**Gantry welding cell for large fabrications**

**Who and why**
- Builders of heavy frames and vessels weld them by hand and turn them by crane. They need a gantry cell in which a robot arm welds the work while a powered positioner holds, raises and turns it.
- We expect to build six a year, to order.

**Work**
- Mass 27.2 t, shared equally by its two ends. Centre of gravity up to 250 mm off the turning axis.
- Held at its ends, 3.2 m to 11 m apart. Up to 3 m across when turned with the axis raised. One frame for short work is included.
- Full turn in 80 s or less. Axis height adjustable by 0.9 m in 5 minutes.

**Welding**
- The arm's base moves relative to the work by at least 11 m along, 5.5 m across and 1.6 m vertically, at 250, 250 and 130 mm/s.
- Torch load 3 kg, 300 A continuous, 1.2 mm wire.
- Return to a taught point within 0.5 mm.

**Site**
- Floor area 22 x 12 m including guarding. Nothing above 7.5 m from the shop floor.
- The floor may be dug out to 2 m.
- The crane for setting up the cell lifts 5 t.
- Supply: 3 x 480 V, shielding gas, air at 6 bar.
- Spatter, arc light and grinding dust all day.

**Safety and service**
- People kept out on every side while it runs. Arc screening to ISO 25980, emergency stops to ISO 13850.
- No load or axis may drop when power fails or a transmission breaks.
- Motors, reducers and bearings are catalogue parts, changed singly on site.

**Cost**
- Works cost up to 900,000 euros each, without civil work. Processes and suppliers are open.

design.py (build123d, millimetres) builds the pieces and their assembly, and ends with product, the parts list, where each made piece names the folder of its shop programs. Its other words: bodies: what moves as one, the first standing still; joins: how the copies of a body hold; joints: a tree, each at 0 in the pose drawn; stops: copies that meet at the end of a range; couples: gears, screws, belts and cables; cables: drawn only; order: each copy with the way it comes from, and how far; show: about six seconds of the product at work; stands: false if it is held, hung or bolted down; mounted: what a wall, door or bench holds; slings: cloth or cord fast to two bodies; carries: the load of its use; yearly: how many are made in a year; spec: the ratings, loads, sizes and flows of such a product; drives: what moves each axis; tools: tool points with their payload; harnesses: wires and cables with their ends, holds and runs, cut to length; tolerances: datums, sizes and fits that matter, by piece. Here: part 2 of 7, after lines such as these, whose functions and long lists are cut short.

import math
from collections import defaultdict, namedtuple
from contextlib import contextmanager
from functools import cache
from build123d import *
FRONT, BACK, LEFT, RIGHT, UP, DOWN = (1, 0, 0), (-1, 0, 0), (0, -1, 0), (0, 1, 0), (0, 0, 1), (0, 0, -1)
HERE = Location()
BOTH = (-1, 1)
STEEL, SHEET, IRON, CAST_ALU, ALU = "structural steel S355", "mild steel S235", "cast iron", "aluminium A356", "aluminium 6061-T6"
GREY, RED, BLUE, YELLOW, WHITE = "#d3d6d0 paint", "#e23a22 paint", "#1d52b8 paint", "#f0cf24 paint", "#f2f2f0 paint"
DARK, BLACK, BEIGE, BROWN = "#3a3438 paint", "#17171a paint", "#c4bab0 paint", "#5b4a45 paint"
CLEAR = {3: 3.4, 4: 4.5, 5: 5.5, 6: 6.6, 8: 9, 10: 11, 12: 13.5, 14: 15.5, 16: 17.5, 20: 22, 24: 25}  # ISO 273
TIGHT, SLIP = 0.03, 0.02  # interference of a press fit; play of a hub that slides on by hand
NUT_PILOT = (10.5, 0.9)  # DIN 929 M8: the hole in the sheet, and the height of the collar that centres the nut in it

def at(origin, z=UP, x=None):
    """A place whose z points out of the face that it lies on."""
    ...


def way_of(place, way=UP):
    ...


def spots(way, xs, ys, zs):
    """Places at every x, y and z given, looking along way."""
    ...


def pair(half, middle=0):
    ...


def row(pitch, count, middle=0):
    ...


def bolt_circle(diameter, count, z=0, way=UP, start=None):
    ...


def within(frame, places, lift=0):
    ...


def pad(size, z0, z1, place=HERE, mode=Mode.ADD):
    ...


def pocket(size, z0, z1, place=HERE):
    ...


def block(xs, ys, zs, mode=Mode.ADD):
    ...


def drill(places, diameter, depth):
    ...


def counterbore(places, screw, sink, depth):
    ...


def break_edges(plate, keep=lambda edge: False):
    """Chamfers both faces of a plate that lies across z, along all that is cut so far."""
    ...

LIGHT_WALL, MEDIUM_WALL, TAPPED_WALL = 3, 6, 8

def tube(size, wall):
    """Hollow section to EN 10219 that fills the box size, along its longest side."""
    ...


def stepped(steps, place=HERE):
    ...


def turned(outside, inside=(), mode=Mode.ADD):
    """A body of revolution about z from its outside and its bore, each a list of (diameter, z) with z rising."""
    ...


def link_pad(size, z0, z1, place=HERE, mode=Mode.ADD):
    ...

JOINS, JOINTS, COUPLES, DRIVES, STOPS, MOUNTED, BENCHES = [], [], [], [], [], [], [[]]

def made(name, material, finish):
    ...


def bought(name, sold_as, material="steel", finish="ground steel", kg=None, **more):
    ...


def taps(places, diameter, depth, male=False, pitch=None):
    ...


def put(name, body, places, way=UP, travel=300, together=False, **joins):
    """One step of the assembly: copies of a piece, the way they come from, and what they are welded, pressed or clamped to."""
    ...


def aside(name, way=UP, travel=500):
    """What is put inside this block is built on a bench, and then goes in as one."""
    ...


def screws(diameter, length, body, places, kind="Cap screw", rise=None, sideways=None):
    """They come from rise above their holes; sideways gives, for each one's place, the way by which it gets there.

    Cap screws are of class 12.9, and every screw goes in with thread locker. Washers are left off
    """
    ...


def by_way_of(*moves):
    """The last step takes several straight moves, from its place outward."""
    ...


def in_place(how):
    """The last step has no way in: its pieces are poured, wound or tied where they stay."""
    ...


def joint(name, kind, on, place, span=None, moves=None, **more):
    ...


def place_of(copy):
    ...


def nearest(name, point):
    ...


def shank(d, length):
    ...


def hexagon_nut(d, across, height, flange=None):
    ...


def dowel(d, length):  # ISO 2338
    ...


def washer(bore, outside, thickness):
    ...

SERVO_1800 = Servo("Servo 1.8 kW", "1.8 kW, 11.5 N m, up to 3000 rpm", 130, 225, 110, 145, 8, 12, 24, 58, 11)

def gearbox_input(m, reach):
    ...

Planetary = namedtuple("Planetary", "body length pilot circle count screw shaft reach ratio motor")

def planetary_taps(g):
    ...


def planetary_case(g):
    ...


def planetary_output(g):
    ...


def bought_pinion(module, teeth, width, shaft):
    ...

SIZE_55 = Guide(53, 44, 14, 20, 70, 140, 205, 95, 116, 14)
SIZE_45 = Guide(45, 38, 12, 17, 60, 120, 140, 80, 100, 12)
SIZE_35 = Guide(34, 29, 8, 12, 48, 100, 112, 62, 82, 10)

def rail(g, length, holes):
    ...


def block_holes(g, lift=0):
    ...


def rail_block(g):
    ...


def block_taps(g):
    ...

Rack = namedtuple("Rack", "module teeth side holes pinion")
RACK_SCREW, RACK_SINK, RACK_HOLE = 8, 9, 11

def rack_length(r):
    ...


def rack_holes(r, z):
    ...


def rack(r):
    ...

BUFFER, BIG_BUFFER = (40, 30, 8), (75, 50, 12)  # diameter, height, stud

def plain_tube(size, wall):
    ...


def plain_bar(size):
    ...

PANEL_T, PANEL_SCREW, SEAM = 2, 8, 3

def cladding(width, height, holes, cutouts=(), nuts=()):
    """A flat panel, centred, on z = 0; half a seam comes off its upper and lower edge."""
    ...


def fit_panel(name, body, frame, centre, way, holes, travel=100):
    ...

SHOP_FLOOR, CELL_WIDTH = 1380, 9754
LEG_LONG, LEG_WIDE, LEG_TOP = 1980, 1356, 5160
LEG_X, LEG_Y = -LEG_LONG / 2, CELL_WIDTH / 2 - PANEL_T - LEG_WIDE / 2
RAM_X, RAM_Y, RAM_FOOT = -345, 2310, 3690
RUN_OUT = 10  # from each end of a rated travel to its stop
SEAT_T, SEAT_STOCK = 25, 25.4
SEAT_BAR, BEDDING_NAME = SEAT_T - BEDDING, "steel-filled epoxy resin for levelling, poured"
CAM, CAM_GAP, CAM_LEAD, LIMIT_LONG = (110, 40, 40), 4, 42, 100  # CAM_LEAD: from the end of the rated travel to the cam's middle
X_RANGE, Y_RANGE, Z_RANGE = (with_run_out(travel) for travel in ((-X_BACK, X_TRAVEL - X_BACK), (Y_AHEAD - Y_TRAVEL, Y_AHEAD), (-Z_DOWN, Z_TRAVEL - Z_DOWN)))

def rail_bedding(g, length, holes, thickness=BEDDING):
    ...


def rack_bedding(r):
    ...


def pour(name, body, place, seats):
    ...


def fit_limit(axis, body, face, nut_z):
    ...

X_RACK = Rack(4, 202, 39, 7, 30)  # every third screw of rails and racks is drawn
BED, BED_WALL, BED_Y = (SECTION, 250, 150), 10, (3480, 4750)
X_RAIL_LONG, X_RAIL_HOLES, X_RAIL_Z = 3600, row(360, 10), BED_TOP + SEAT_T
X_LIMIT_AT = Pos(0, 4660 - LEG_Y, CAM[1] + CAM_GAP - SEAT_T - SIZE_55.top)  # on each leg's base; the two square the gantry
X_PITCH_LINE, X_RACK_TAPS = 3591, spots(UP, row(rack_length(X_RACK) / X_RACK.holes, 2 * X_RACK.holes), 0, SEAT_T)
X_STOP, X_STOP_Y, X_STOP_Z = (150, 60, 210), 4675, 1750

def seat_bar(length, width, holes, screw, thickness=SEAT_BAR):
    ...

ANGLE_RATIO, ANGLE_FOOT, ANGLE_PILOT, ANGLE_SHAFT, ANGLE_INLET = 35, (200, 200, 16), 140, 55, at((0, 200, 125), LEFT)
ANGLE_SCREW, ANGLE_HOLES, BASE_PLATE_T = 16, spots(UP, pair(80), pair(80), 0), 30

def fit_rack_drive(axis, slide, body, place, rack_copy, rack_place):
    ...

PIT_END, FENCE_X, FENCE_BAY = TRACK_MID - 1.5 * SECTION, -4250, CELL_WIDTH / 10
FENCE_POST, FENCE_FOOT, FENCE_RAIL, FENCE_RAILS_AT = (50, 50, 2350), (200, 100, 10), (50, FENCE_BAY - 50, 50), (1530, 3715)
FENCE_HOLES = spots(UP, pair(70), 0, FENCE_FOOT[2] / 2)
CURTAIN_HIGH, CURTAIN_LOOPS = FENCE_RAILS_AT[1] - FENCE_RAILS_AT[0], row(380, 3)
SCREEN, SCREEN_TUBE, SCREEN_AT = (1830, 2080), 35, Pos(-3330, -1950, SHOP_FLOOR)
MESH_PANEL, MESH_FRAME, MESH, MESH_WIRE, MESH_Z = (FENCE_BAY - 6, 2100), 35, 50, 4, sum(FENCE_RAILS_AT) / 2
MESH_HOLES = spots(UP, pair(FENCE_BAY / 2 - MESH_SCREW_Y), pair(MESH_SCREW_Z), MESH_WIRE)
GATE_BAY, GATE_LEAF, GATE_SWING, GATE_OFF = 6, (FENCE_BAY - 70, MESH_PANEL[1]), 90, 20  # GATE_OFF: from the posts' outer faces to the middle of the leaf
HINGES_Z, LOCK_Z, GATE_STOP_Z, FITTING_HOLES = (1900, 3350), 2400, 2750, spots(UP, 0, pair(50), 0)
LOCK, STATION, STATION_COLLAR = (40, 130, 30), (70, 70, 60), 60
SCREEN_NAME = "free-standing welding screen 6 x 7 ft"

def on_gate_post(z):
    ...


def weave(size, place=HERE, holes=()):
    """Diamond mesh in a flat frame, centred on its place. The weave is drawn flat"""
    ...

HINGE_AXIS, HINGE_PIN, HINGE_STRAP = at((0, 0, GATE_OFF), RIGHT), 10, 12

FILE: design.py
@bought("Gate leaf", "machine guard door 905 x 2100, woven wire mesh 50, with hinge eyes, handle and coded lock plate", finish=BLACK, kg=24)
def make_gate_leaf():
    """Its origin is on the face of the hinges' post, level with the leaf's middle."""
    middle, lock = Pos(-FENCE_BAY / 2, 0, GATE_OFF), Pos(-FENCE_BAY, LOCK_Z - MESH_Z, LOCK[2])
    with BuildPart() as leaf:
        for side in BOTH:
            pad((MESH_FRAME, GATE_LEAF[1]), -10, 10, middle * Pos(side * (GATE_LEAF[0] - MESH_FRAME) / 2, 0))
            pad((GATE_LEAF[0], MESH_FRAME), -10, 10, middle * Pos(0, side * (GATE_LEAF[1] - MESH_FRAME) / 2))
        for z in HINGES_Z:
            eye = Pos(0, z - MESH_Z) * HINGE_AXIS
            pad((50, HINGE_STRAP), 0, 30, eye * Pos(-25, 0))
            pad(2 * HINGE_PIN, 0, 30, eye)
            pocket(HINGE_PIN, 0, 30, eye)
        pad((90, 70, 4), 0, 8, lock * Pos(25, 0))
        stepped([(14, 0, 35), (40, 35, 55)], lock * Pos(52, 120))  # handle
        weave(GATE_LEAF, middle * Pos(0, 0, -MESH_WIRE / 2))
    return leaf.part


@bought("Gate lock", "magnetic guard lock 24 V, 750 N, with two coded safety channels and M12 socket", "PA6-GF30", "black plastic", 0.6)
def make_gate_lock():
    with BuildPart() as lock:
        pad((*LOCK[:2], 4), 0, LOCK[2])
        counterbore(within(HERE, FITTING_HOLES, LOCK[2]), 6, LOCK[2] - 4, LOCK[2])
    return lock.part


@bought("Stop station", "emergency stop station to ISO 13850, two break contacts, with M12 socket", "PC", "#d22a1e plastic", 0.3)
def make_stop_station():
    top = STATION[2]
    with BuildPart() as station:
        pad((STATION[0], 120, 8), 0, 4)
        stepped([((*STATION[:2], 8), 0, top), (STATION_COLLAR, top, top + 4), (24, top, top + 18), (40, top + 18, top + 32)])
        fillet(station.edges().sort_by(Axis.Z)[-1], 8)
        drill(within(HERE, FITTING_HOLES, 4), CLEAR[6], 4)
    return station.part


def screw_on(name, body, place):
    """A hinge, lock or stop station with its two screws."""
    copy = put(name, body, place, way_of(place), 60)
    screws(6, 12, body, within(place, FITTING_HOLES, 4), "Button screw")
    return copy


STATIONS = {}


@made("Fence rail", SHEET, YELLOW)
def make_fence_rail():
    return plain_tube(FENCE_RAIL, LIGHT_WALL)


def arc_curtain(rails):
    """Tied to the rails at these heights."""
    half = FENCE_RAIL[0] / 2
    with BuildPart() as curtain:
        block(pair(0.5), pair(FENCE_RAIL[1] / 2 - 5), (half + 0.5, CURTAIN_HIGH - half - 0.5))
        for loop in spots(RIGHT, 0, CURTAIN_LOOPS, rails):
            pad((2 * half + 2, 2 * half + 2, 7), -10, 10, loop)
            pocket((2 * half, 2 * half, 6), -10, 10, loop)
    return curtain.part


@bought("Arc curtain", "PVC arc curtain to ISO 25980, with its ties", "PVC", "#8f9c26 plastic", flexible=True)
def make_arc_curtain():
    return arc_curtain([0, CURTAIN_HIGH])


@bought("Gate curtain", "PVC arc strip curtain to ISO 25980, with its ties", "PVC", "#8f9c26 plastic", flexible=True)
def make_gate_curtain():  # hangs free below, so that people can walk through
    return arc_curtain([CURTAIN_HIGH])


@bought("Screen frame", SCREEN_NAME, finish=YELLOW, kg=11)
def make_screen_frame():
    with BuildPart() as frame:
        middle = at((0, 0, SCREEN_TUBE + SCREEN[1] / 2), FRONT)
        pad((*SCREEN, 50), *pair(SCREEN_TUBE / 2), middle)
        pocket((SCREEN[0] - 2 * SCREEN_TUBE, SCREEN[1] - 2 * SCREEN_TUBE, 15), *pair(SCREEN_TUBE / 2), middle)
        for y in pair(SCREEN[0] / 2 - 100):
            block(pair(250), pair(SCREEN_TUBE / 2, y), (0, SCREEN_TUBE))
    return frame.part


@bought("Screen curtain", SCREEN_NAME, "PVC", "#96302e plastic", 2)
def make_screen_curtain():
    with BuildPart() as curtain:
        pad((SCREEN[0] - 2 * SCREEN_TUBE, SCREEN[1] - 2 * SCREEN_TUBE, 15), -0.5, 0.5, at((0, 0, SCREEN_TUBE + SCREEN[1] / 2), FRONT))
    return curtain.part


def build_fence():
    walls = [put("Pit end wall", "ground", Pos(PIT_END, y, 0), UP, 1800) for y in pair(CELL_WIDTH / 4)]
    MOUNTED.extend(walls)
    stands = [Pos(FENCE_X, y, SHOP_FLOOR + FENCE_FOOT[2] / 2) for y in row(FENCE_BAY, 10)]
    with aside("fence"):
        feet = put("Fence foot", "ground", stands)
        posts = [put("Gate post" if k - GATE_BAY in (0, 1) else "Fence post", "ground", stand * Pos(0, 0, (FENCE_FOOT[2] + FENCE_POST[2]) / 2), weld=feet[k]) for k, stand in enumerate(stands)]
        rails = [put("Fence rail", "ground", [Pos(FENCE_X, y, z) for z in FENCE_RAILS_AT[k == GATE_BAY:]], FRONT, weld=posts[k:k + 2]) for k, y in enumerate(row(FENCE_BAY, 9))]
    screws(12, 60, "ground", [hole for stand in stands for hole in within(stand, FENCE_HOLES)], "Hex bolt")
    for k, y in enumerate(row(FENCE_BAY, 9)):
        put("Gate curtain" if k == GATE_BAY else "Arc curtain", "ground", Pos(FENCE_X, y, FENCE_RAILS_AT[0]), tie=rails[k])
        in_place("tied")
        if k != GATE_BAY:
            panel = at((FENCE_X + FENCE_POST[0] / 2, y, MESH_Z), FRONT)
            put("Mesh panel", "ground", panel, FRONT, 50)
            screws(6, 12, "ground", within(panel, MESH_HOLES), "Button screw")
    hinged, locked = (place_of(post) for post in posts[GATE_BAY:GATE_BAY + 2])
    hinges = [screw_on("Gate hinge", "ground", hinged * on_gate_post(z)) for z in HINGES_Z]
    lock = screw_on("Gate lock", "ground", locked * on_gate_post(LOCK_Z))
    STATIONS["Gate"] = screw_on("Stop station", "ground", locked * on_gate_post(GATE_STOP_Z) * Rot(0, 0, 180))
    leaf = put("Gate leaf", "gate", hinged * on_gate_post(MESH_Z), UP, 32)
    joint("Gate", "hinge", "ground", place_of(hinges[0]) * HINGE_AXIS, (0, GATE_SWING), "gate", lifts_off=True, holds_by="hand")
    STOPS.extend({"joint": "Gate", "at": end, "between": [leaf, stop]} for end, stop in ((0, lock), (GATE_SWING, hinges[0])))
    put("Screen frame", "ground", SCREEN_AT, rests=walls[0])
    put("Screen curtain", "ground", SCREEN_AT, together=True)


# ======================================================================================================================
# Legs: welded frames of tube (MAG), clad in sheet. A leg's own origin is on the floor under its middle.
# ======================================================================================================================
LEG_BASE_Z = X_RAIL_Z + SIZE_55.top
POST, POST_WALL, SILL_HIGH, ROOF_T = 180, 8, 80, 12
SILL_Z = LEG_BASE_Z + BASE_PLATE_T
POST_Z = (SILL_Z + SILL_HIGH, LEG_TOP - ROOF_T)
POST_X, POST_Y = (LEG_LONG - POST) / 2, (LEG_WIDE - POST) / 2
BAY_LONG, BAY_WIDE = LEG_LONG - 2 * POST, LEG_WIDE - 2 * POST
GIRT, DECK_Z, DECK_T, LEDGE_Z = (100, 140), 2170, 8, 3570
TOP_PANEL, LOWER_PANEL, EDGE = 920, 848, 30  # EDGE: from a panel's edge to its screws
PANEL_ZS = [LEG_TOP - TOP_PANEL / 2] + [LEG_TOP - TOP_PANEL - LOWER_PANEL * (k + 0.5) for k in range(3)]
TOP_ROWS, LOWER_ROWS = row(TOP_PANEL / 2 - EDGE, 3), row(LOWER_PANEL / 2 - EDGE - SILL_HIGH, 3)
SIDE_COLUMNS, END_COLUMNS = row(480, 3), row(320, 3)
LEG_BLOCKS = [Pos(x, y - LEG_Y, -SIZE_55.top) for x in pair(600) for y in BED_Y]
X_DRIVE_AT = Pos(0, X_PITCH_LINE + X_RACK.module * X_RACK.pinion / 2 - LEG_Y, BASE_PLATE_T)
BASE_WING = 119  # the base plate reaches under the rail cover
RISER_X, RISER_HOLE, DECK_HOLE = -720, (130, 200, 40), (300, 220, 40)  # the cables' way through roof and deck
CHAIN_Z = 1970
CABLE_PANEL_Z, HATCH_PANEL_Z = (PANEL_ZS[3] - LOWER_PANEL / 2, DECK_Z - DECK_T), (DECK_Z - DECK_T, PANEL_ZS[2] + LOWER_PANEL / 2)  # on the far leg's back
CHAIN_MOUTH = ((130, 2 * (CHAIN_Z + 55 - CABLE_PANEL_Z[0]), 12), 0, (CABLE_PANEL_Z[0] - CABLE_PANEL_Z[1]) / 2)  # open below, so that the panel passes over the chain's bend
HATCH, HATCH_WAY, HATCH_Y, HATCH_HOLES = (500, 1140), (460, 1040, 30), -240, [(x, y) for x in pair(160) for y in pair(545)]
BEAM_PAD, BEAM_FOOT_T, BEAM_FOOT_Y = (860, 840, 40), 30, 3980
BEAM_BOLTS, BEAM_DOWELS = spots(UP, pair(375), row(140, 6), 0), spots(UP, pair(375), 0, 0)
BEAM_BOLT_HOLE, BEAM_WASHER = 40, (26, 85, 6)  # the beam shifts 8 each way; its dowel holes are drilled and reamed through foot and pad once it is square
CABINET, CABINET_AT, CABINET_HIGH, CABINET_SPACER = (640, 730), Pos(560, 60), (935, 800), 100
SOURCE, SOURCE_AT, COOLER, COOLER_AT = (660, 330, 620), Pos(-380, 420), (560, 240, 400), Pos(-380, 420, 620)
DRUM, DRUM_AT = (510, 800, 220), Pos(-1310, 310)  # diameter, height, hood
DRUM_SHELF, DRUM_ARM, DRUM_ARMS_AT = (600, 600, 40), (790, 80, GIRT[1]), pair(140, DRUM_AT.position.Y)  # behind the leg, where the crane reaches it
DRUM_CHOCK, EARTH_STUD, REGULATOR_AT = (20, 80, 50), Pos(60, -250), Pos(-520, -430)


def foot_holes(size):
    return spots(UP, pair(size[0] / 2 - 210), pair(size[1] / 2 + 22), 0)


def base_plate_holes(blocks, drive):
    drill([place * hole for place in blocks for hole in block_holes(SIZE_55, BASE_PLATE_T)], CLEAR[SIZE_55.thread], BASE_PLATE_T)
    pocket(ANGLE_PILOT + 4, -BASE_PLATE_T, 0, drive)  # room to set the pinion's backlash
    drill(within(drive, ANGLE_HOLES), ANGLE_SCREW, BASE_PLATE_T)


@made("Leg base", STEEL, GREY)
def make_leg_base():
    with BuildPart() as base:
        pad((LEG_LONG, LEG_WIDE + BASE_WING, 10), 0, BASE_PLATE_T, Pos(0, -BASE_WING / 2))
        for x in pair(460):
            pocket((540, 760, 80), 0, BASE_PLATE_T, Pos(x, 0))
        break_edges(base)
        base_plate_holes(LEG_BLOCKS, X_DRIVE_AT)
        pocket(18, 0, LIMIT_LONG, X_LIMIT_AT)
    return base.part


@made("Leg sill", STEEL, GREY)
def make_leg_sill():
    return plain_tube((POST, LEG_WIDE, SILL_HIGH), POST_WALL)


def leg_post(side, end_panels):
    """Panel screws in its +x face and in the face toward side."""
    heights = [[middle + z - sum(POST_Z) / 2 for z in (LOWER_ROWS if k else TOP_ROWS)] for k, middle in enumerate(PANEL_ZS)]
    with BuildPart() as post:
        tube((POST, POST, POST_Z[1] - POST_Z[0]), POST_WALL)
        drill(spots((0, side, 0), POST / 2 - EDGE, side * POST / 2, sum(heights, [])), PANEL_SCREW, POST_WALL)
        drill(spots(FRONT, POST / 2, side * (POST / 2 - EDGE), sum(heights[:end_panels], [])), PANEL_SCREW, POST_WALL)
    return post.part


@made("Left front post", STEEL, GREY)
def make_left_front_post():
    return leg_post(-1, 1)


@made("Right front post", STEEL, GREY)
def make_right_front_post():
    return leg_post(1, 1)


@made("Rear post", STEEL, GREY)
def make_rear_post():
    return leg_post(1, 4)


@made("Threshold", STEEL, GREY)
def make_threshold():
    return plain_tube((POST, BAY_WIDE, SILL_HIGH), POST_WALL)


def panel_rail(size, wall, way, along, z):
    """A level tube with panel screws in the face toward way."""
    with BuildPart() as member:
        tube(size, wall)
        drill(spots(way, size[0] / 2, along, z) if way == FRONT else spots(way, along, size[1] / 2, z), PANEL_SCREW, wall)
    return member.part


@made("Lintel", STEEL, GREY)
def make_lintel():
    return panel_rail((POST, BAY_WIDE, SILL_HIGH), POST_WALL, FRONT, END_COLUMNS, EDGE - SILL_HIGH / 2)


@made("End header", STEEL, GREY)
def make_end_header():
    return panel_rail((POST, BAY_WIDE, POST), POST_WALL, FRONT, END_COLUMNS, POST / 2 - EDGE)


@made("Side header", STEEL, GREY)
def make_side_header():
    return panel_rail((BAY_LONG, POST, POST), POST_WALL, RIGHT, SIDE_COLUMNS, POST / 2 - EDGE)


@made("Beam bearer", STEEL, GREY)
def make_beam_bearer():
    return plain_tube((POST, BAY_WIDE, POST), POST_WALL)


@made("Side girt", STEEL, GREY)
def make_side_girt():
    return plain_tube((BAY_LONG, *GIRT), MEDIUM_WALL)


@made("Cross girt", STEEL, GREY)
def make_cross_girt():
    return plain_tube((GIRT[0], LEG_WIDE - 2 * GIRT[0], GIRT[1]), MEDIUM_WALL)


@made("Leg deck", STEEL, GREY)
def make_leg_deck():
    with BuildPart() as deck:
        pad((BAY_LONG - 4, LEG_WIDE - 30, 5), -DECK_T, 0)
        pocket(DECK_HOLE, -DECK_T, 0, Pos(-380, 0))
        break_edges(deck)
        for size, place in ((CABINET, CABINET_AT), (SOURCE, SOURCE_AT)):
            drill(within(place, foot_holes(size)), 8, DECK_T)
        drill([EARTH_STUD, *within(REGULATOR_AT, FITTING_HOLES)], 8, DECK_T)
    return deck.part


def standing_bar(size):
    with BuildPart() as bar:
        pad(size[:2], 0, size[2])
    return bar.part


@made("Drum chock", STEEL, GREY)
def make_drum_chock():
    return standing_bar(DRUM_CHOCK)


@made("Drum arm", STEEL, GREY)
def make_drum_arm():
    return plain_tube(DRUM_ARM, MEDIUM_WALL)


@made("Drum shelf", STEEL, GREY)
def make_drum_shelf():
    with BuildPart() as shelf:
        pad(DRUM_SHELF, -DECK_T, 0)
        break_edges(shelf)
    return shelf.part


@made("Leg roof", STEEL, GREY)
def make_leg_roof():
    with BuildPart() as roof:
        pad((LEG_LONG, LEG_WIDE, 2 * POST_WALL), -ROOF_T, 0)
        pocket(RISER_HOLE, -ROOF_T, 0, Pos(RISER_X, 0))
        break_edges(roof)
    return roof.part


@made("Beam pad", STEEL, GREY)
def make_beam_pad():
    with BuildPart() as plate:
        pad(BEAM_PAD[:2], -BEAM_PAD[2], 0)
        drill(BEAM_BOLTS, 24, BEAM_PAD[2])
        drill(BEAM_DOWELS, 20 - TIGHT, BEAM_PAD[2])
    return plate.part


EYE = (100, 85, 20)


@made("Lifting eye", STEEL, GREY)
def make_lifting_eye():
    with BuildPart() as eye:
        block(pair(EYE[0] / 2), (0, EYE[1]), pair(EYE[2] / 2))
        chamfer(eye.edges().filter_by(Axis.Z).sort_by(Axis.Y)[-2:], 25)
        pocket(32, *pair(EYE[2] / 2), Pos(0, 42))
    return eye.part


def leg_panel_holes(width, columns=(), lintel=False):
    rows = TOP_ROWS if columns else LOWER_ROWS
    return [(x, y) for x in pair(width / 2 - EDGE) for y in rows] + [(x, y) for x in columns for y in [rows[-1] - ROOF_T] + [rows[0]] * lintel]


def back_panel_holes(span):
    return [(x, middle + y - sum(span) / 2) for middle in PANEL_ZS[1:] for x, y in leg_panel_holes(LEG_WIDE) if span[0] < middle + y < span[1]]


LEG_PANELS = {"Leg front panel": leg_panel_holes(LEG_WIDE, END_COLUMNS, True), "Leg back top panel": leg_panel_holes(LEG_WIDE, END_COLUMNS), "Leg back panel": leg_panel_holes(LEG_WIDE),
              "Leg cable panel": back_panel_holes(CABLE_PANEL_Z), "Leg hatch panel": back_panel_holes(HATCH_PANEL_Z), "Leg side top panel": leg_panel_holes(LEG_LONG, SIDE_COLUMNS), "Leg side panel": leg_panel_holes(LEG_LONG)}


@made("Leg front panel", SHEET, GREY)
def make_leg_front_panel():
    return cladding(LEG_WIDE, TOP_PANEL, LEG_PANELS["Leg front panel"])


@made("Leg back top panel", SHEET, GREY)
def make_leg_back_top_panel():
    return cladding(LEG_WIDE, TOP_PANEL, LEG_PANELS["Leg back top panel"])


@made("Leg back panel", SHEET, GREY)
def make_leg_back_panel():
    return cladding(LEG_WIDE, LOWER_PANEL, LEG_PANELS["Leg back panel"])


@made("Leg cable panel", SHEET, GREY)
def make_leg_cable_panel():
    high = CABLE_PANEL_Z[1] - CABLE_PANEL_Z[0]
    notches = [((DRUM_ARM[1] + 6, 2 * DRUM_ARM[2] + 6, 6), -y, high / 2) for y in DRUM_ARMS_AT]
    buffer_way = ((BIG_BUFFER[0] + 10, 2 * (X_STOP_Z - CABLE_PANEL_Z[0]) + BIG_BUFFER[0] + 10, 6), LEG_Y - X_STOP_Y, -high / 2)
    return cladding(LEG_WIDE, high, LEG_PANELS["Leg cable panel"], [CHAIN_MOUTH, buffer_way, *notches])


@made("Leg hatch panel", SHEET, GREY)
def make_leg_hatch_panel():
    high = HATCH_PANEL_Z[1] - HATCH_PANEL_Z[0]
    notch = ((40, 70, 12), -DRUM_ARMS_AT[0], -high / 2)  # for the drum booster's lead
    return cladding(LEG_WIDE, high, LEG_PANELS["Leg hatch panel"], [(HATCH_WAY, -HATCH_Y, 0), notch], [(x - HATCH_Y, y) for x, y in HATCH_HOLES])


@made("Leg hatch", SHEET, GREY)
def make_leg_hatch():  # the way to welding source, cooler and air regulator, and their vent
    return cladding(*HATCH, HATCH_HOLES, [((180, 8, 3), x, middle + y) for x in pair(105) for middle in pair(300) for y in row(20, 16)])


@bought("Weld nut", "hexagon weld nut DIN 929 M8", finish=GREY, threads=taps([Pos(0, 0, 6.5)], 8, 6.5))
def make_weld_nut():
    with BuildPart() as nut:
        add(hexagon_nut(8, 14, 6.5))
        pad(NUT_PILOT[0] - 0.1, -NUT_PILOT[1], 0)
        pocket(8.9, -NUT_PILOT[1], 0)
    return nut.part


@bought("Hatch knob", "knurled thumb screw DIN 464 M8 x 16", finish="zinc steel", threads=taps([HERE], 8, 16, True))
def make_hatch_knob():
    return turned_piece([[*shank(8, 16), (16, 0), (16, 12), (30, 12), (30, 18)]])


@made("Leg side top panel", SHEET, GREY)
def make_leg_side_top_panel():
    return cladding(LEG_LONG, TOP_PANEL, LEG_PANELS["Leg side top panel"])


@made("Leg side panel", SHEET, GREY)
def make_leg_side_panel():
    return cladding(LEG_LONG, LOWER_PANEL, LEG_PANELS["Leg side panel"])


def leg_base(side):
    return Pos(LEG_X, side * LEG_Y, LEG_BASE_Z) * Rot(0, 0, 90 - 90 * side)


def build_leg(side, buffers):
    leg, name = Pos(LEG_X, side * LEG_Y, 0), "far" if side > 0 else "near"
    base, about = leg_base(side), Rot(0, 0, 180)
    with aside(name + " leg"):
        plate = put("Leg base", "gantry", base)
        sills = put("Leg sill", "gantry", [leg * Pos(x, 0, SILL_Z + SILL_HIGH / 2) for x in pair(POST_X)], weld=plate)
        rear = put("Rear post", "gantry", [leg * Pos(-POST_X, y, sum(POST_Z) / 2) * Rot(0, 0, turn) for y, turn in zip(pair(POST_Y), (180, 90))], weld=sills[0])
        front = [put(hand + " front post", "gantry", leg * Pos(POST_X, y, sum(POST_Z) / 2), weld=sills[1]) for hand, y in zip(("Left", "Right"), pair(POST_Y))]
        put("Threshold", "gantry", leg * Pos(POST_X, 0, POST_Z[0] + SILL_HIGH / 2), FRONT, weld=front)
        put("Lintel", "gantry", leg * Pos(POST_X, 0, LEG_TOP - TOP_PANEL + SILL_HIGH / 2), FRONT, weld=front)
        for z, ends in ((LEDGE_Z, [-1]), (DECK_Z - DECK_T - GIRT[1] / 2, BOTH)):
            girts = [put("Side girt", "gantry", leg * Pos(0, hand * (LEG_WIDE - GIRT[0]) / 2, z), (0, hand, 0), weld=[rear[k], front[k]]) for k, hand in enumerate(BOTH)]
            put("Cross girt", "gantry", [leg * Pos(end * (BAY_LONG - GIRT[0]) / 2, 0, z) for end in ends], weld=girts)
        put("Leg deck", "gantry", leg * Pos(0, 0, DECK_Z), RIGHT, 1500, weld=girts)
        top = leg * Pos(0, 0, POST_Z[1] - POST / 2)
        put("End header", "gantry", top * Pos(POST_X, 0), weld=front)
        put("End header", "gantry", top * about * Pos(POST_X, 0), weld=rear)
        headers = [put("Side header", "gantry", top * turn * Pos(0, POST_Y), weld=[rear[k], front[k]]) for k, turn in enumerate((about, HERE))]
        put("Beam bearer", "gantry", [top * Pos(x, 0) for x in pair(250)], weld=headers)
        roof = put("Leg roof", "gantry", leg * Pos(0, 0, LEG_TOP), weld=headers)
        put("Beam pad", "gantry", Pos(LEG_X, side * BEAM_FOOT_Y, LEG_TOP + BEAM_PAD[2]), weld=roof)
        put("Lifting eye", "gantry", within(leg, spots(LEFT, pair(POST_X - 130), pair(POST_Y - 60), LEG_TOP)), weld=roof)
    screws(SIZE_55.thread, 50, "gantry", [base * place * hole for place in LEG_BLOCKS for hole in block_holes(SIZE_55, BASE_PLATE_T)])
    STOPS.extend({"joint": "X", "at": end, "between": [sill, buffer]} for end, sill, buffer in zip(X_RANGE, sills, buffers))
    rack_copy = nearest("X rack", (base * X_DRIVE_AT).position)
    motor = fit_rack_drive("X " + name, "X", "gantry", base * X_DRIVE_AT, rack_copy, place_of(rack_copy))
    fit_limit("X " + name, "gantry", base * X_LIMIT_AT, BASE_PLATE_T - X_LIMIT_AT.position.Z)
    return motor


def panel_way(name, way, side, z):
    """The cable panel comes along the drum's arms, and the one behind the torch cleaner round it."""
    if way == BACK:
        return [Vector(way) * (900 if "cable" in name else 12)]
    return [Vector(way) * 60] + [(-100, 0, 0), (0, -400, 0)] * ((way, side, z) == (LEFT, 1, PANEL_ZS[1]))


def clad_leg(side):
    leg = Pos(LEG_X, side * LEG_Y, 0)
    sides, backs = (list(zip([f"Leg {face} top panel"] + [f"Leg {face} panel"] * 3, PANEL_ZS)) for face in ("side", "back"))
    if side > 0:
        backs[2:] = [("Leg cable panel", sum(CABLE_PANEL_Z) / 2)]
    for way, panels in ((BACK, backs), (LEFT, sides), (RIGHT, sides), (FRONT, [("Leg front panel", PANEL_ZS[0])])):
        holes = []
        for name, z in panels:
            holes += fit_panel(name, "gantry", leg, (way[0] * LEG_LONG / 2, way[1] * LEG_WIDE / 2, z), way, LEG_PANELS[name])
            by_way_of(*panel_way(name, way, side, z))
        screws(PANEL_SCREW, 12, "gantry", holes, "Button screw")


def fit_hatch():
    wall = at((LEG_X - LEG_LONG / 2, LEG_Y, sum(HATCH_PANEL_Z) / 2), BACK, LEFT)
    hatch = wall * Pos(-HATCH_Y, 0, PANEL_T)
    knobs = [hatch * Pos(x, y, PANEL_T) for x, y in HATCH_HOLES]
    with aside("hatch panel", BACK, 12):
        panel = put("Leg hatch panel", "gantry", wall)
        put("Weld nut", "gantry", [knob * at((0, 0, -2 * PANEL_T), DOWN) for knob in knobs], FRONT, 20, weld=panel)
    screws(PANEL_SCREW, 12, "gantry", [wall * Pos(x, y, PANEL_T) for x, y in LEG_PANELS["Leg hatch panel"]], "Button screw")
    put("Leg hatch", "gantry", hatch, BACK, 100)
    put("Hatch knob", "gantry", knobs, BACK, 40)


# ---- What rides in the far leg
CONTROLLER_NAME = "robot controller 3 x 480 V 40 A, with add-on cabinet: main breaker, fuses, fans, 15 servo amplifiers, brake outputs, contactors and two-channel safety unit"
PENDANT_AT, PENDANT_SOCKET = at((CABINET[0] / 2, -35, 540), FRONT), at((CABINET[0] / 2, 285, 400), FRONT)
CABLE_HOOK, HOOK_D, HOOK_LONG = at((CABINET[0] / 2, 110, 300), FRONT), 30, 95
CLEANER, CLEANER_AT, CLEANER_BAR, CLEANER_BARS_AT = (150, 320, 200), Pos(10, 3330, 4120), (10, 490, 65), pair(65)


def floor_feet(size):
    for hole in foot_holes(size):
        pad((70, 50), 0, 8, hole)
    drill(within(HERE, foot_holes(size), 8), CLEAR[8], 8)


def cabinet(z0, z1):
    front = CABINET[0] / 2
    block((-front, front - 24), pair(CABINET[1] / 2), (z0, z1))
    block((front - 24, front - 20), pair(CABINET[1] / 2 - 12), (z0 + 12, z1 - 12))
    for low, high in ((z0 + 4, z0 + CABINET_SPACER - 10), (z0 + CABINET_SPACER, z1 - 4)):  # plinth cover and door
        block((front - 20, front), pair(CABINET[1] / 2), (low, high))
    for z in row(270, 3, (z0 + z1 + CABINET_SPACER) / 2):  # hinges
        pad(22, -25, 25, Pos(front - 4, CABINET[1] / 2 - 4, z))
    for z in pair(170, (z0 + z1) / 2):  # locks
        pad(26, 0, 8, at((front, 40 - CABINET[1] / 2, z), FRONT))


@bought("Controller", CONTROLLER_NAME, finish=BEIGE, kg=250, threads=taps([PENDANT_AT * Pos(0, 200)], 6, 14))
def make_controller():
    with BuildPart() as controller:
        cabinet(0, CABINET_HIGH[0])
        floor_feet(CABINET)
        switch = at((CABINET[0] / 2, -255, 810), FRONT)
        pad((72, 72, 10), 0, 20, switch)
        pad((14, 64, 5), 20, 42, switch)
        stepped([(HOOK_D, 0, HOOK_LONG), (HOOK_D + 40, HOOK_LONG, HOOK_LONG + 3)], CABLE_HOOK)  # for the pendant's cable
        drill([PENDANT_AT * Pos(0, 200)], 6, 14)
    return controller.part


@bought("Add-on cabinet", CONTROLLER_NAME, finish=BEIGE, kg=180)
def make_add_on_cabinet():
    with BuildPart() as upper:
        cabinet(CABINET_HIGH[0], sum(CABINET_HIGH) + CABINET_SPACER)
    return upper.part


@bought("Pendant", "teach pendant 24 V with two-channel emergency stop and enabling switch, on its hanger", "ABS", "#dcdcd6 plastic", 1)
def make_pendant():
    with BuildPart() as pendant:
        pad((170, 150, 22), 0, 50, Pos(0, 65))
        pad((130, 170, 22), 0, 50, Pos(0, -60))
        pad((50, 90, 8), 0, 3, Pos(0, 175))  # hanger
        pocket((116, 86), 48, 50, Pos(0, 50))  # screen
        pad(30, 50, 70, Pos(52, 116))  # stop button
        with Locations((0, -70, 50)), GridLocations(18, 20, 6, 5):
            Box(13, 14, 3)
        drill([Pos(0, 200, 3)], CLEAR[6], 3)
    return pendant.part


def vented_case(size):
    with BuildPart() as case:
        pad((*size[:2], 20), 0, size[2])
        floor_feet(size)
        with Locations((size[0] / 2, 0, 0.4 * size[2])), Locations([(0, 0, z) for z in row(25, 7)]):
            Box(10, 0.7 * size[1], 10, mode=Mode.SUBTRACT)
    return case.part


COOLER_TAPS = within(Pos(0, 0, SOURCE[2]), foot_holes(COOLER))


@bought("Welding source", "MIG welding inverter 675 A, 3 x 480 V, with breaker, gas valve and fused 230 V outlet", finish="#1f5fa8 paint", kg=98, threads=taps(COOLER_TAPS, 8, 12))
def make_welding_source():
    with BuildPart() as source:
        add(vented_case(SOURCE))
        drill(COOLER_TAPS, 8, 12)
    return source.part


HOOD_TOP = Pos(0, 0, DRUM[1] + DRUM[2])
DRUM_OUTLET, DRUM_SOCKET = Pos(0, 0, 150), at((55, 0, 60), FRONT)
AIR_IN, AIR_OUT = at((0, 32, 190), RIGHT), at((-32, 0, 190), BACK)


@bought("Wire drum", "drum of 250 kg welding wire 1.2 mm, with pay-off hood", finish="#b08a58 paint", kg=260, threads=taps(within(HOOD_TOP, FITTING_HOLES), 8, 14))
def make_wire_drum():
    with BuildPart() as drum:
        turned([(DRUM[0], 0), DRUM[:2], (140, HOOD_TOP.position.Z)])
        drill(within(HOOD_TOP, FITTING_HOLES), 8, 14)
    return drum.part


@bought("Drum booster", "torque-controlled wire push feeder 24 V 60 W, for a drum's hood", "aluminium", "black plastic", 3)
def make_drum_booster():
    with BuildPart() as booster:
        stepped([((60, 124, 8), 0, 8), ((110, 70, 10), 8, 130), (34, 130, DRUM_OUTLET.position.Z)])
        pad(60, 55, 150, at((0, 0, 80), BACK))  # motor
        drill(within(HERE, FITTING_HOLES, 8), CLEAR[8], 8)
    return booster.part


@bought("Air regulator", "filter regulator G1/4, 6 bar, 1000 l/min, with shut-off valve and gauge, on its stand", "aluminium", "aluminium", 1.2)
def make_air_regulator():
    with BuildPart() as regulator:
        stepped([((60, 124, 8), 0, 8), (50, 8, 160), ((64, 64, 6), 160, 220), (40, 220, 275)])
        pad(42, 32, 52, at((0, 0, 190), LEFT))  # gauge
        drill(within(HERE, FITTING_HOLES, 8), CLEAR[8], 8)
    return regulator.part


@bought("Torch cooler", "water cooler for welding torches 230 V 400 W, with flow switch", finish="#1f5fa8 paint", kg=30)
def make_torch_cooler():
    return vented_case(COOLER)


CLEANER_HOLES = spots(BACK, 0, pair(110), CLEANER_BARS_AT)


@bought("Torch cleaner", "pneumatic torch cleaning station 24 V, with spray bottle", finish="#1c86d2 paint", kg=14, threads=taps(CLEANER_HOLES, 8, 16))
def make_torch_cleaner():
    middle, top = CLEANER[0] / 2, CLEANER[2] / 2
    with BuildPart() as cleaner:
        block((0, CLEANER[0]), pair(CLEANER[1] / 2), pair(top))
        block((20, 130), (-150, 20), (-top - 45, -top))  # nozzle clamp
        stepped([(70, -top - 80, -top), (60, top, top + 70), (76, top + 70, top + 95), (16, top + 95, top + 135)], Pos(middle, -60))
        pad(40, 20, 150, at((middle, 0, -top - 22), RIGHT))  # wire cutter
        drill(CLEANER_HOLES, 8, 16)
    return cleaner.part


@made("Cleaner bar", SHEET, BLACK)
def make_cleaner_bar():
    with BuildPart() as bar:
        block((-CLEANER_BAR[0], 0), (-CLEANER[1] / 2, CLEANER_BAR[1] - CLEANER[1] / 2), pair(CLEANER_BAR[2] / 2))
        drill(spots(FRONT, 0, pair(110), 0), CLEAR[8], CLEANER_BAR[0])
    return bar.part


def fit_equipment():
    deck = Pos(LEG_X, LEG_Y, DECK_Z)
    for name, size, place, way in (("Welding source", SOURCE, SOURCE_AT, RIGHT), ("Torch cooler", COOLER, COOLER_AT, RIGHT), ("Controller", CABINET, CABINET_AT, FRONT)):
        put(name, "gantry", deck * place, way, 900)
        if name == "Controller":
            put("Add-on cabinet", "gantry", deck * place, together=True)
        screws(8, 16, "gantry", within(deck * place, foot_holes(size), 8))
    screws(8, 12, "gantry", [deck * EARTH_STUD * Pos(0, 0, 3)], "Hex bolt")
    arms = put("Drum arm", "gantry", [deck * Pos(-(BAY_LONG + DRUM_ARM[0]) / 2, y, -DECK_T - DRUM_ARM[2] / 2) for y in DRUM_ARMS_AT], BACK, weld="Cross girt-5")
    shelf = put("Drum shelf", "gantry", deck * DRUM_AT, weld=arms)
    put("Drum chock", "gantry", [deck * DRUM_AT * Rot(0, 0, turn) * Pos((DRUM[0] + DRUM_CHOCK[0]) / 2 + 3, 0) for turn in row(90, 4)], UP, 100, weld=shelf)
    put("Wire drum", "gantry", deck * DRUM_AT, rests=shelf)
    for name, place in (("Drum booster", DRUM_AT * HOOD_TOP), ("Air regulator", REGULATOR_AT)):
        put(name, "gantry", deck * place)
        screws(8, 16, "gantry", within(deck * place, FITTING_HOLES, 8))
    put("Pendant", "gantry", deck * CABINET_AT * PENDANT_AT, FRONT)
    screws(6, 12, "gantry", [deck * CABINET_AT * PENDANT_AT * Pos(0, 200, 3)])
    put("Cleaner bar", "gantry", [CLEANER_AT * Pos(0, 0, z) for z in CLEANER_BARS_AT], FRONT, weld=nearest("Left front post", CLEANER_AT.position))
    put("Torch cleaner", "gantry", CLEANER_AT, FRONT)
    screws(8, 20, "gantry", within(CLEANER_AT, CLEANER_HOLES, CLEANER_BAR[0]))


# ======================================================================================================================
# Beam: a welded box. Its origin is the middle of its underside.
# ======================================================================================================================
BEAM_LONG, BEAM_WIDE, BEAM_HIGH, FLANGE_T, WEB_T = 8800, 610, 715, 20, 12
BEAM_AT = Pos(LEG_X, 0, LEG_TOP + BEAM_PAD[2] + BEAM_FOOT_T)
BEAM_FACE, BEAM_TOP = LEG_X + BEAM_WIDE / 2, BEAM_AT.position.Z + BEAM_HIGH
CELL_PITCH, MANHOLE, DIAPHRAGM_HOLE = 728, (290, 420, 115), 280
MIDDLE_LONG = 4 * CELL_PITCH  # bottom flange and webs are butt welded from three lengths
WEB_HIGH = BEAM_HIGH - 2 * FLANGE_T
WINDOW, WINDOWS_AT, WINDOW_Z = (230, 95, 8), (2060, 3080), -165
Y_RAIL_HOLES, Y_RAIL_LONG, Y_RAIL_Z = row(105, 33), 33 * 105, (5300, 5800)
Y_RACK, Y_PITCH_LINE = Rack(3, 360, 29, 27, 30), 5890
Y_RACK_SEAT, Y_RACK_SEAT_Z = (BEAM_LONG / 2, 100), BEAM_TOP - 50
Y_STOP, Y_STOP_AT, Y_BUFFER_Z = (170, 90, 50), 3440, 5920
Y_STOP_HOLES, Y_STOP_SINK = spots(UP, row(50, 3), pair(22), 0), 20
CAMS_AT, CAM_PAST = ((-2605, 5580), (3205, 5530)), 15  # at the end of the rated travel each switch is CAM_PAST beyond its cam's middle
Y_GUIDE_NAME, Y_RACK_NAME = "profile rail and carriage 45, flanged, 78 kN", "ground rack and pinion set, module 3, pinion of 30 teeth"


def bottom_flange(start, end, cells):
    with BuildPart() as flange:
        block(pair(BEAM_WIDE / 2), (start, end), (0, FLANGE_T))
        for k in cells:
            pocket(MANHOLE, 0, FLANGE_T, Pos(0, (k + 0.5) * CELL_PITCH))
    return flange.part


@made("Middle bottom flange", STEEL, GREY)
def make_middle_bottom_flange():
    return bottom_flange(*pair(MIDDLE_LONG / 2), range(-2, 2))


@made("End bottom flange", STEEL, GREY)
def make_end_bottom_flange():
    return bottom_flange(MIDDLE_LONG / 2, BEAM_LONG / 2, range(2, 5))


@made("Top flange", STEEL, GREY)
def make_top_flange():
    return plain_bar((BEAM_WIDE, BEAM_LONG / 2, FLANGE_T))


@made("Middle web", STEEL, GREY)
def make_middle_web():
    return plain_bar((MIDDLE_LONG, WEB_HIGH, WEB_T))

@made("End web", STEEL, GREY)
def make_end_web():
    with BuildPart() as web:
        block((MIDDLE_LONG / 2, BEAM_LONG / 2), pair(WEB_HIGH / 2), pair(WEB_T / 2))
        for x in WINDOWS_AT:
            pocket(WINDOW, *pair(WEB_T / 2), Pos(x, WINDOW_Z))
    return web.part


@made("Diaphragm", STEEL, GREY)
def make_diaphragm():
    with BuildPart() as plate:
        Box(BEAM_WIDE - 2 * WEB_T, WEB_HIGH, WEB_T)
        Hole(DIAPHRAGM_HOLE / 2)
    return plate.part


@made("Beam foot", STEEL, GREY)
def make_beam_foot():
    with BuildPart() as plate:
        pad(BEAM_PAD[:2], -BEAM_FOOT_T, 0)
        drill(BEAM_BOLTS, BEAM_BOLT_HOLE, BEAM_FOOT_T)
        drill(BEAM_DOWELS, 20 - TIGHT, BEAM_FOOT_T)
    return plate.part


@bought("Beam washer", "plate washer DIN 440 R 26", finish="zinc steel")
def make_beam_washer():
    return washer(*BEAM_WASHER)


@bought("Beam dowel", "ISO2338 20x70")
def make_beam_dowel():
    return dowel(20, BEAM_PAD[2] + BEAM_FOOT_T)


@made("Y rail seat", STEEL, GREY)
def make_y_rail_seat():
    return seat_bar(Y_RAIL_LONG, 70, spots(UP, Y_RAIL_HOLES, 0, SEAT_T), SIZE_45.screw)


def y_rack_seat(side):
    middle = side * Y_RACK_SEAT[0] / 2
    with BuildPart() as seat:
        add(seat_bar(*Y_RACK_SEAT, within(Pos(side * rack_length(Y_RACK) / 2 - middle, Y_PITCH_LINE - Y_RACK_SEAT_Z), rack_holes(Y_RACK, SEAT_T)), RACK_SCREW))
        drill(within(Pos(side * (Y_STOP_AT + Y_STOP[0] / 2) - middle, 0), Y_STOP_HOLES, SEAT_T), 12, SEAT_T)
    return seat.part


@made("Left rack seat", STEEL, GREY)
def make_left_rack_seat():
    return y_rack_seat(-1)


@made("Right rack seat", STEEL, GREY)
def make_right_rack_seat():
    return y_rack_seat(1)


@bought("Y rail bedding", BEDDING_NAME + " for a Y rail", "resin", "#4a4a4c plastic", 0.73)
def make_y_rail_bedding():
    return rail_bedding(SIZE_45, Y_RAIL_LONG, Y_RAIL_HOLES)


@bought("Y rack bedding", BEDDING_NAME + " for a Y rack", "resin", "#4a4a4c plastic", 0.36)
def make_y_rack_bedding():
    return rack_bedding(Y_RACK)


@bought("Y rail", Y_GUIDE_NAME, "bearing steel", kg=36)
def make_y_rail():
    return rail(SIZE_45, Y_RAIL_LONG, Y_RAIL_HOLES)


@bought("Block 45", Y_GUIDE_NAME, "bearing steel", kg=2.8, threads=block_taps(SIZE_45))
def make_block_45():
    return rail_block(SIZE_45)


@bought("Y rack", Y_RACK_NAME)
def make_y_rack():
    return rack(Y_RACK)


@bought("Y pinion", Y_RACK_NAME)
def make_y_pinion():
    return bought_pinion(Y_RACK.module, Y_RACK.pinion, Y_RACK.side - 1, Y_GEARBOX.shaft)


@made("Y stop", STEEL, "zinc steel")
def make_y_stop():
    with BuildPart() as stop:
        pad(Y_STOP[:2], 0, Y_STOP[2])
        counterbore(within(HERE, Y_STOP_HOLES, Y_STOP[2]), 12, Y_STOP_SINK, Y_STOP[2])
    return stop.part


@made("Switch cam", STEEL, GREY)
def make_switch_cam():
    with BuildPart() as cam:
        block(pair(CAM[0] / 2), (0, CAM[1]), pair(CAM[2] / 2))
        chamfer(cam.edges().filter_by(Axis.Z).sort_by(Axis.Y)[-2:], 22)
    return cam.part


def on_beam(y, z, lift=0):
    return at((BEAM_FACE + lift, y, z), FRONT)


def build_beam():
    about, ends = Rot(0, 0, 180), [BEAM_AT * Pos(0, y) for y in pair(BEAM_FOOT_Y)]
    with aside("beam"):
        middle = put("Middle bottom flange", "gantry", BEAM_AT)
        bottoms = put("End bottom flange", "gantry", [BEAM_AT * about, BEAM_AT], weld=middle)
        bottoms.insert(1, middle)
        stations = sorted(row(CELL_PITCH, 11) + pair((BEAM_LONG - WEB_T) / 2))
        for flange, ys in zip(bottoms, (stations[:4], stations[4:9], stations[9:])):
            put("Diaphragm", "gantry", within(BEAM_AT, spots(LEFT, 0, ys, BEAM_HIGH / 2)), weld=flange)
        for face in BOTH:
            web = BEAM_AT * Pos(face * (BEAM_WIDE - WEB_T) / 2, 0, BEAM_HIGH / 2)
            centre = put("Middle web", "gantry", web * at((0, 0, 0), FRONT), (face, 0, 0), weld=middle)
            webs = [put("End web", "gantry", web * turn * at((0, 0, 0), FRONT), (face, 0, 0), weld=[centre, flange]) for turn, flange in zip((about, HERE), bottoms[::2])]
        for k, side in enumerate(BOTH):
            put("Top flange", "gantry", BEAM_AT * Pos(0, side * BEAM_LONG / 4, BEAM_HIGH - FLANGE_T / 2), weld=["Middle web-1", centre, f"End web-{k + 1}", webs[k]])
            put("Beam foot", "gantry", ends[k], DOWN, weld=bottoms[2 * k])
            put("Y rail seat", "gantry", [on_beam(side * Y_RAIL_LONG / 2, z) for z in Y_RAIL_Z], FRONT, weld=[centre, webs[k]])
            put(("Left", "Right")[k] + " rack seat", "gantry", on_beam(side * BEAM_LONG / 4, Y_RACK_SEAT_Z), FRONT, weld=[centre, webs[k]])
            put("Switch cam", "gantry", on_beam(*CAMS_AT[k]) * Rot(90, 0, 0), FRONT, weld=webs[k])
        for side in BOTH:
            rails, rack_at = [on_beam(side * Y_RAIL_LONG / 2, z, SEAT_T) for z in Y_RAIL_Z], on_beam(side * rack_length(Y_RACK) / 2, Y_PITCH_LINE, SEAT_T)
            for place in rails:
                pour("Y rail bedding", "gantry", place, nearest("Y rail seat", place.position))
            pour("Y rack bedding", "gantry", rack_at, ("Left" if side < 0 else "Right") + " rack seat-1")
            put("Y rail", "gantry", rails, FRONT)
            screws(SIZE_45.screw, 45, "gantry", [place * Pos(x, 0, SIZE_45.height - SIZE_45.sink) for place in rails for x in Y_RAIL_HOLES])
            put("Y rack", "gantry", rack_at, FRONT)
            screws(RACK_SCREW, 35, "gantry", within(rack_at, rack_holes(Y_RACK, Y_RACK.side - RACK_SINK)))
        put("Block 45", "carriage", within(CARRIAGE_AT, Y_BLOCKS), RIGHT, 1400)
        for side in BOTH:
            stop = on_beam(side * (Y_STOP_AT + Y_STOP[0] / 2), Y_RACK_SEAT_Z, SEAT_BAR)
            put("Y stop", "gantry", stop, FRONT)
            screws(12, 50, "gantry", within(stop, Y_STOP_HOLES, Y_STOP[2] - Y_STOP_SINK))
    bolts = [hole for end in ends for hole in within(end, BEAM_BOLTS)]
    for bolt in bolts:
        put("Beam washer", "gantry", bolt)
        by_way_of((0, 0, 20), (math.copysign(1200, bolt.position.X - ends[0].position.X), 0, 0))
    screws(24, 70, "gantry", within(HERE, bolts, BEAM_WASHER[2]), "Hex bolt", 72)
    for k, end in enumerate(ends):
        put("Beam dowel", "gantry", within(end, BEAM_DOWELS, -BEAM_PAD[2] - BEAM_FOOT_T), UP, 72, press=[f"Beam pad-{k + 1}", f"Beam foot-{k + 1}"])


# ======================================================================================================================
# Carriage. Its frame lies in the plate's front face: x along the beam from the ram's middle, y is the height.
# ======================================================================================================================
CARRIAGE_STOCK, CARRIAGE_T, CARRIAGE_SPAN, CARRIAGE_Z = 40, 39, (-290, 600), (5200, 6050)  # both faces are ground, and the shelf is screwed on so that they stay flat
CARRIAGE_AT = on_beam(RAM_Y, 0, SEAT_T + SIZE_45.top + CARRIAGE_T)
COLUMN, COLUMN_WALL, COLUMN_Y = (304, 76, 2846), 8, 222
Y_BLOCKS = [Pos(x, z, -CARRIAGE_T - SIZE_45.top) for x in (-110, 330) for z in Y_RAIL_Z]
Z_BLOCKS = [at((x, z, SIZE_35.top), DOWN, RIGHT) for x in pair(COLUMN_Y) for z in (5420, 5995)]
Y_GEARBOX = Planetary(120, 150, 80, 100, 6, 8, 32, CARRIAGE_T + SIZE_45.top - 1, 25, SERVO_1800)
Y_GEARBOX_NAME = "planetary gearbox 25 to 1, 320 N m, for a 130 servo flange"
Y_DRIVE_AT = Pos(390, Y_PITCH_LINE + Y_RACK.module * Y_RACK.pinion / 2)
Y_BUFFER_TIPS = [side * Y_STOP_AT - RAM_Y - end for side, end in zip(BOTH, Y_RANGE)]
JUNCTION_BOX, JUNCTION_DEEP, JUNCTION_AT, JUNCTION_WALL = (180, 200, 8), 90, Pos(500, 5510), 3
JUNCTION_HOLES, LID_HOLES, SWITCH_BOARD_AT = spots(UP, [-60, 0], [-75, 75], 0), spots(UP, pair(82), pair(92), JUNCTION_DEEP), Pos(0, -25, JUNCTION_WALL)
SWITCHES = [JUNCTION_AT.inverse() * Pos(y + side * (CAM_PAST + RUN_OUT) - end - RAM_Y, z) for (y, z), side, end in zip(CAMS_AT, BOTH, Y_RANGE)]  # one under the box, one beside it
JUNCTION_SOCKET, JUNCTION_GLAND = at((-40, -JUNCTION_BOX[1] / 2, 55), LEFT), at((-JUNCTION_BOX[0] / 2, SWITCHES[1].position.Y, 45), BACK)
Z_LIMIT_AT = at((RAM_X - 116, RAM_Y + COLUMN_Y + COLUMN[1] / 2 + CAM[1] + CAM_GAP, 5690), RIGHT)
SWITCH_BRACKET, SWITCH_BRACKET_Z = (Z_LIMIT_AT.position.X - CARRIAGE_AT.position.X, 50), (36, 48)
SHELF, SHELF_Z, SCREW_Y, GUSSET = (300, 356, 25), 5690, 45, (280, 150, 12)
CUFF, SHELF_SCREWS = (70, 20), row(95, 4)
SHELF_HOLES = spots(DOWN, SHELF_SCREWS, SHELF_Z - SHELF[2] / 2, -CARRIAGE_T)
NUT_HOLES, SCREW_SLOT = bolt_circle(78, 8)[1:-1], (21, 21, 200)  # the ball screw goes in from the front
JUNCTION_NAME = "die-cast junction box 200 x 180 x 95, IP65, with M12 socket and cable gland"


@made("Carriage plate", STEEL, DARK)
def make_carriage_plate():
    with BuildPart() as plate:
        block(CARRIAGE_SPAN, CARRIAGE_Z, (-CARRIAGE_T, 0))
        fillet(plate.edges().filter_by(Axis.Z), 20)
        drill([place * hole for place in Y_BLOCKS for hole in block_holes(SIZE_45, CARRIAGE_T)], CLEAR[SIZE_45.thread], CARRIAGE_T)
        drill([place * hole for place in Z_BLOCKS for hole in block_holes(SIZE_35, CARRIAGE_T)], CLEAR[SIZE_35.thread], CARRIAGE_T)
        pocket(Y_GEARBOX.pilot + 3, -CARRIAGE_T, 0, Y_DRIVE_AT)  # room to set the pinion's backlash
        drill(within(Y_DRIVE_AT, bolt_circle(Y_GEARBOX.circle, Y_GEARBOX.count)), CLEAR[Y_GEARBOX.screw], CARRIAGE_T)
        drill(within(JUNCTION_AT, JUNCTION_HOLES), 6, 18)
        drill(within(JUNCTION_AT, SWITCHES), 18, CARRIAGE_T)
        drill(SHELF_HOLES, CLEAR[12], CARRIAGE_T)
    return plate.part


@made("Switch bracket", STEEL, DARK)
def make_switch_bracket():
    with BuildPart() as bracket:
        block((-SWITCH_BRACKET[0], SWITCH_BRACKET[1] / 2), pair(SWITCH_BRACKET[1] / 2), SWITCH_BRACKET_Z)
        pocket(18, *SWITCH_BRACKET_Z)
    return bracket.part


@made("Nut shelf", STEEL, GREY)
def make_nut_shelf():
    """Its origin is on the ram's axis."""
    back = CARRIAGE_AT.position.X - RAM_X
    with BuildPart() as shelf:
        block((back, back + SHELF[0]), pair(SHELF[1] / 2), (-SHELF[2], 0))
        link_pad(SCREW_SLOT, -SHELF[2], 0, Pos(0, SCREW_Y), Mode.SUBTRACT)
        drill(within(Pos(0, SCREW_Y), NUT_HOLES), 8, SHELF[2])
        drill([Pos(x, Z_BUFFER_Y) for x in pair(40)], BUFFER[2], SHELF[2])
        drill(spots(BACK, back, SHELF_SCREWS, -SHELF[2] / 2), 12, 34)
    return shelf.part


@made("Bellows collar", STEEL, GREY)
def make_bellows_collar():
    with BuildPart() as collar:
        pad(CUFF[0], -CUFF[1], 0)
        link_pad(SCREW_SLOT, -CUFF[1], 0, HERE, Mode.SUBTRACT)
    return collar.part


@made("Shelf gusset", STEEL, GREY)
def make_shelf_gusset():
    with BuildPart() as gusset:
        with BuildSketch():
            Polygon((0, 0), (0, -GUSSET[1]), (20, -GUSSET[1]), (GUSSET[0], -20), (GUSSET[0], 0), align=None)
        extrude(amount=GUSSET[2] / 2, both=True)
    return gusset.part


@bought("Y gearbox case", Y_GEARBOX_NAME, finish="aluminium", kg=8, threads=planetary_taps(Y_GEARBOX))
def make_y_gearbox_case():
    return planetary_case(Y_GEARBOX)


@bought("Y gearbox input", Y_GEARBOX_NAME, kg=0.7)
def make_y_gearbox_input():
    return gearbox_input(Y_GEARBOX.motor, 0.55 * Y_GEARBOX.length - 0.5)


@bought("Y gearbox output", Y_GEARBOX_NAME, kg=1.8)
def make_y_gearbox_output():
    return planetary_output(Y_GEARBOX)


@bought("Junction box", JUNCTION_NAME, "aluminium", "#8b959b paint", 1.4, threads=taps(LID_HOLES, 4, 12) + taps(within(SWITCH_BOARD_AT, spots(UP, pair(40), pair(17), 0)), 3, 3))
def make_junction_box():
    with BuildPart() as box:
        pad(JUNCTION_BOX, 0, JUNCTION_DEEP)
        pocket((JUNCTION_BOX[0] - 2 * JUNCTION_WALL, JUNCTION_BOX[1] - 2 * JUNCTION_WALL, 30), JUNCTION_WALL, JUNCTION_DEEP)
        pad(18, 0, 20, JUNCTION_SOCKET)
        pad(16, 0, 16, JUNCTION_GLAND)
        pocket(6, -JUNCTION_WALL, 16, JUNCTION_GLAND)
        drill(LID_HOLES, 4, 12)
        drill(within(HERE, JUNCTION_HOLES, JUNCTION_WALL), CLEAR[6], JUNCTION_WALL)
        drill(within(HERE, SWITCHES[:1], JUNCTION_WALL), 20, JUNCTION_WALL)
        drill(within(SWITCH_BOARD_AT, BOARD_HOLES), 3, JUNCTION_WALL)
    return box.part


@bought("Junction box lid", "lid for the " + JUNCTION_NAME, "aluminium", "#8b959b paint", 0.4)
def make_junction_box_lid():
    with BuildPart() as lid:
        pad(JUNCTION_BOX, JUNCTION_DEEP, JUNCTION_DEEP + 4)
        drill(within(HERE, LID_HOLES, 4), CLEAR[4], 4)
    return lid.part


@bought("Cam switch", "inductive proximity switch M18 x 1, range 8 mm, 24 V, with leads", "brass", "nickel", 0.08, threads=taps([HERE], 18, 70, True, 1))
def make_cam_switch():
    with BuildPart() as switch:
        pad(18, CAM[1] + 4 - SEAT_T - SIZE_45.top - CARRIAGE_T, 8)
    return switch.part


@bought("Switch nut", "lock nut M18 x 1", "brass", "nickel", 0.008, threads=taps([Pos(0, 0, 4)], 18, 4, False, 1))
def make_switch_nut():
    return hexagon_nut(18, 24, 4)


@made("Switch board", "FR4", "green")
def make_switch_board():  # gathers the cam switches and shows their state
    return bare_board()
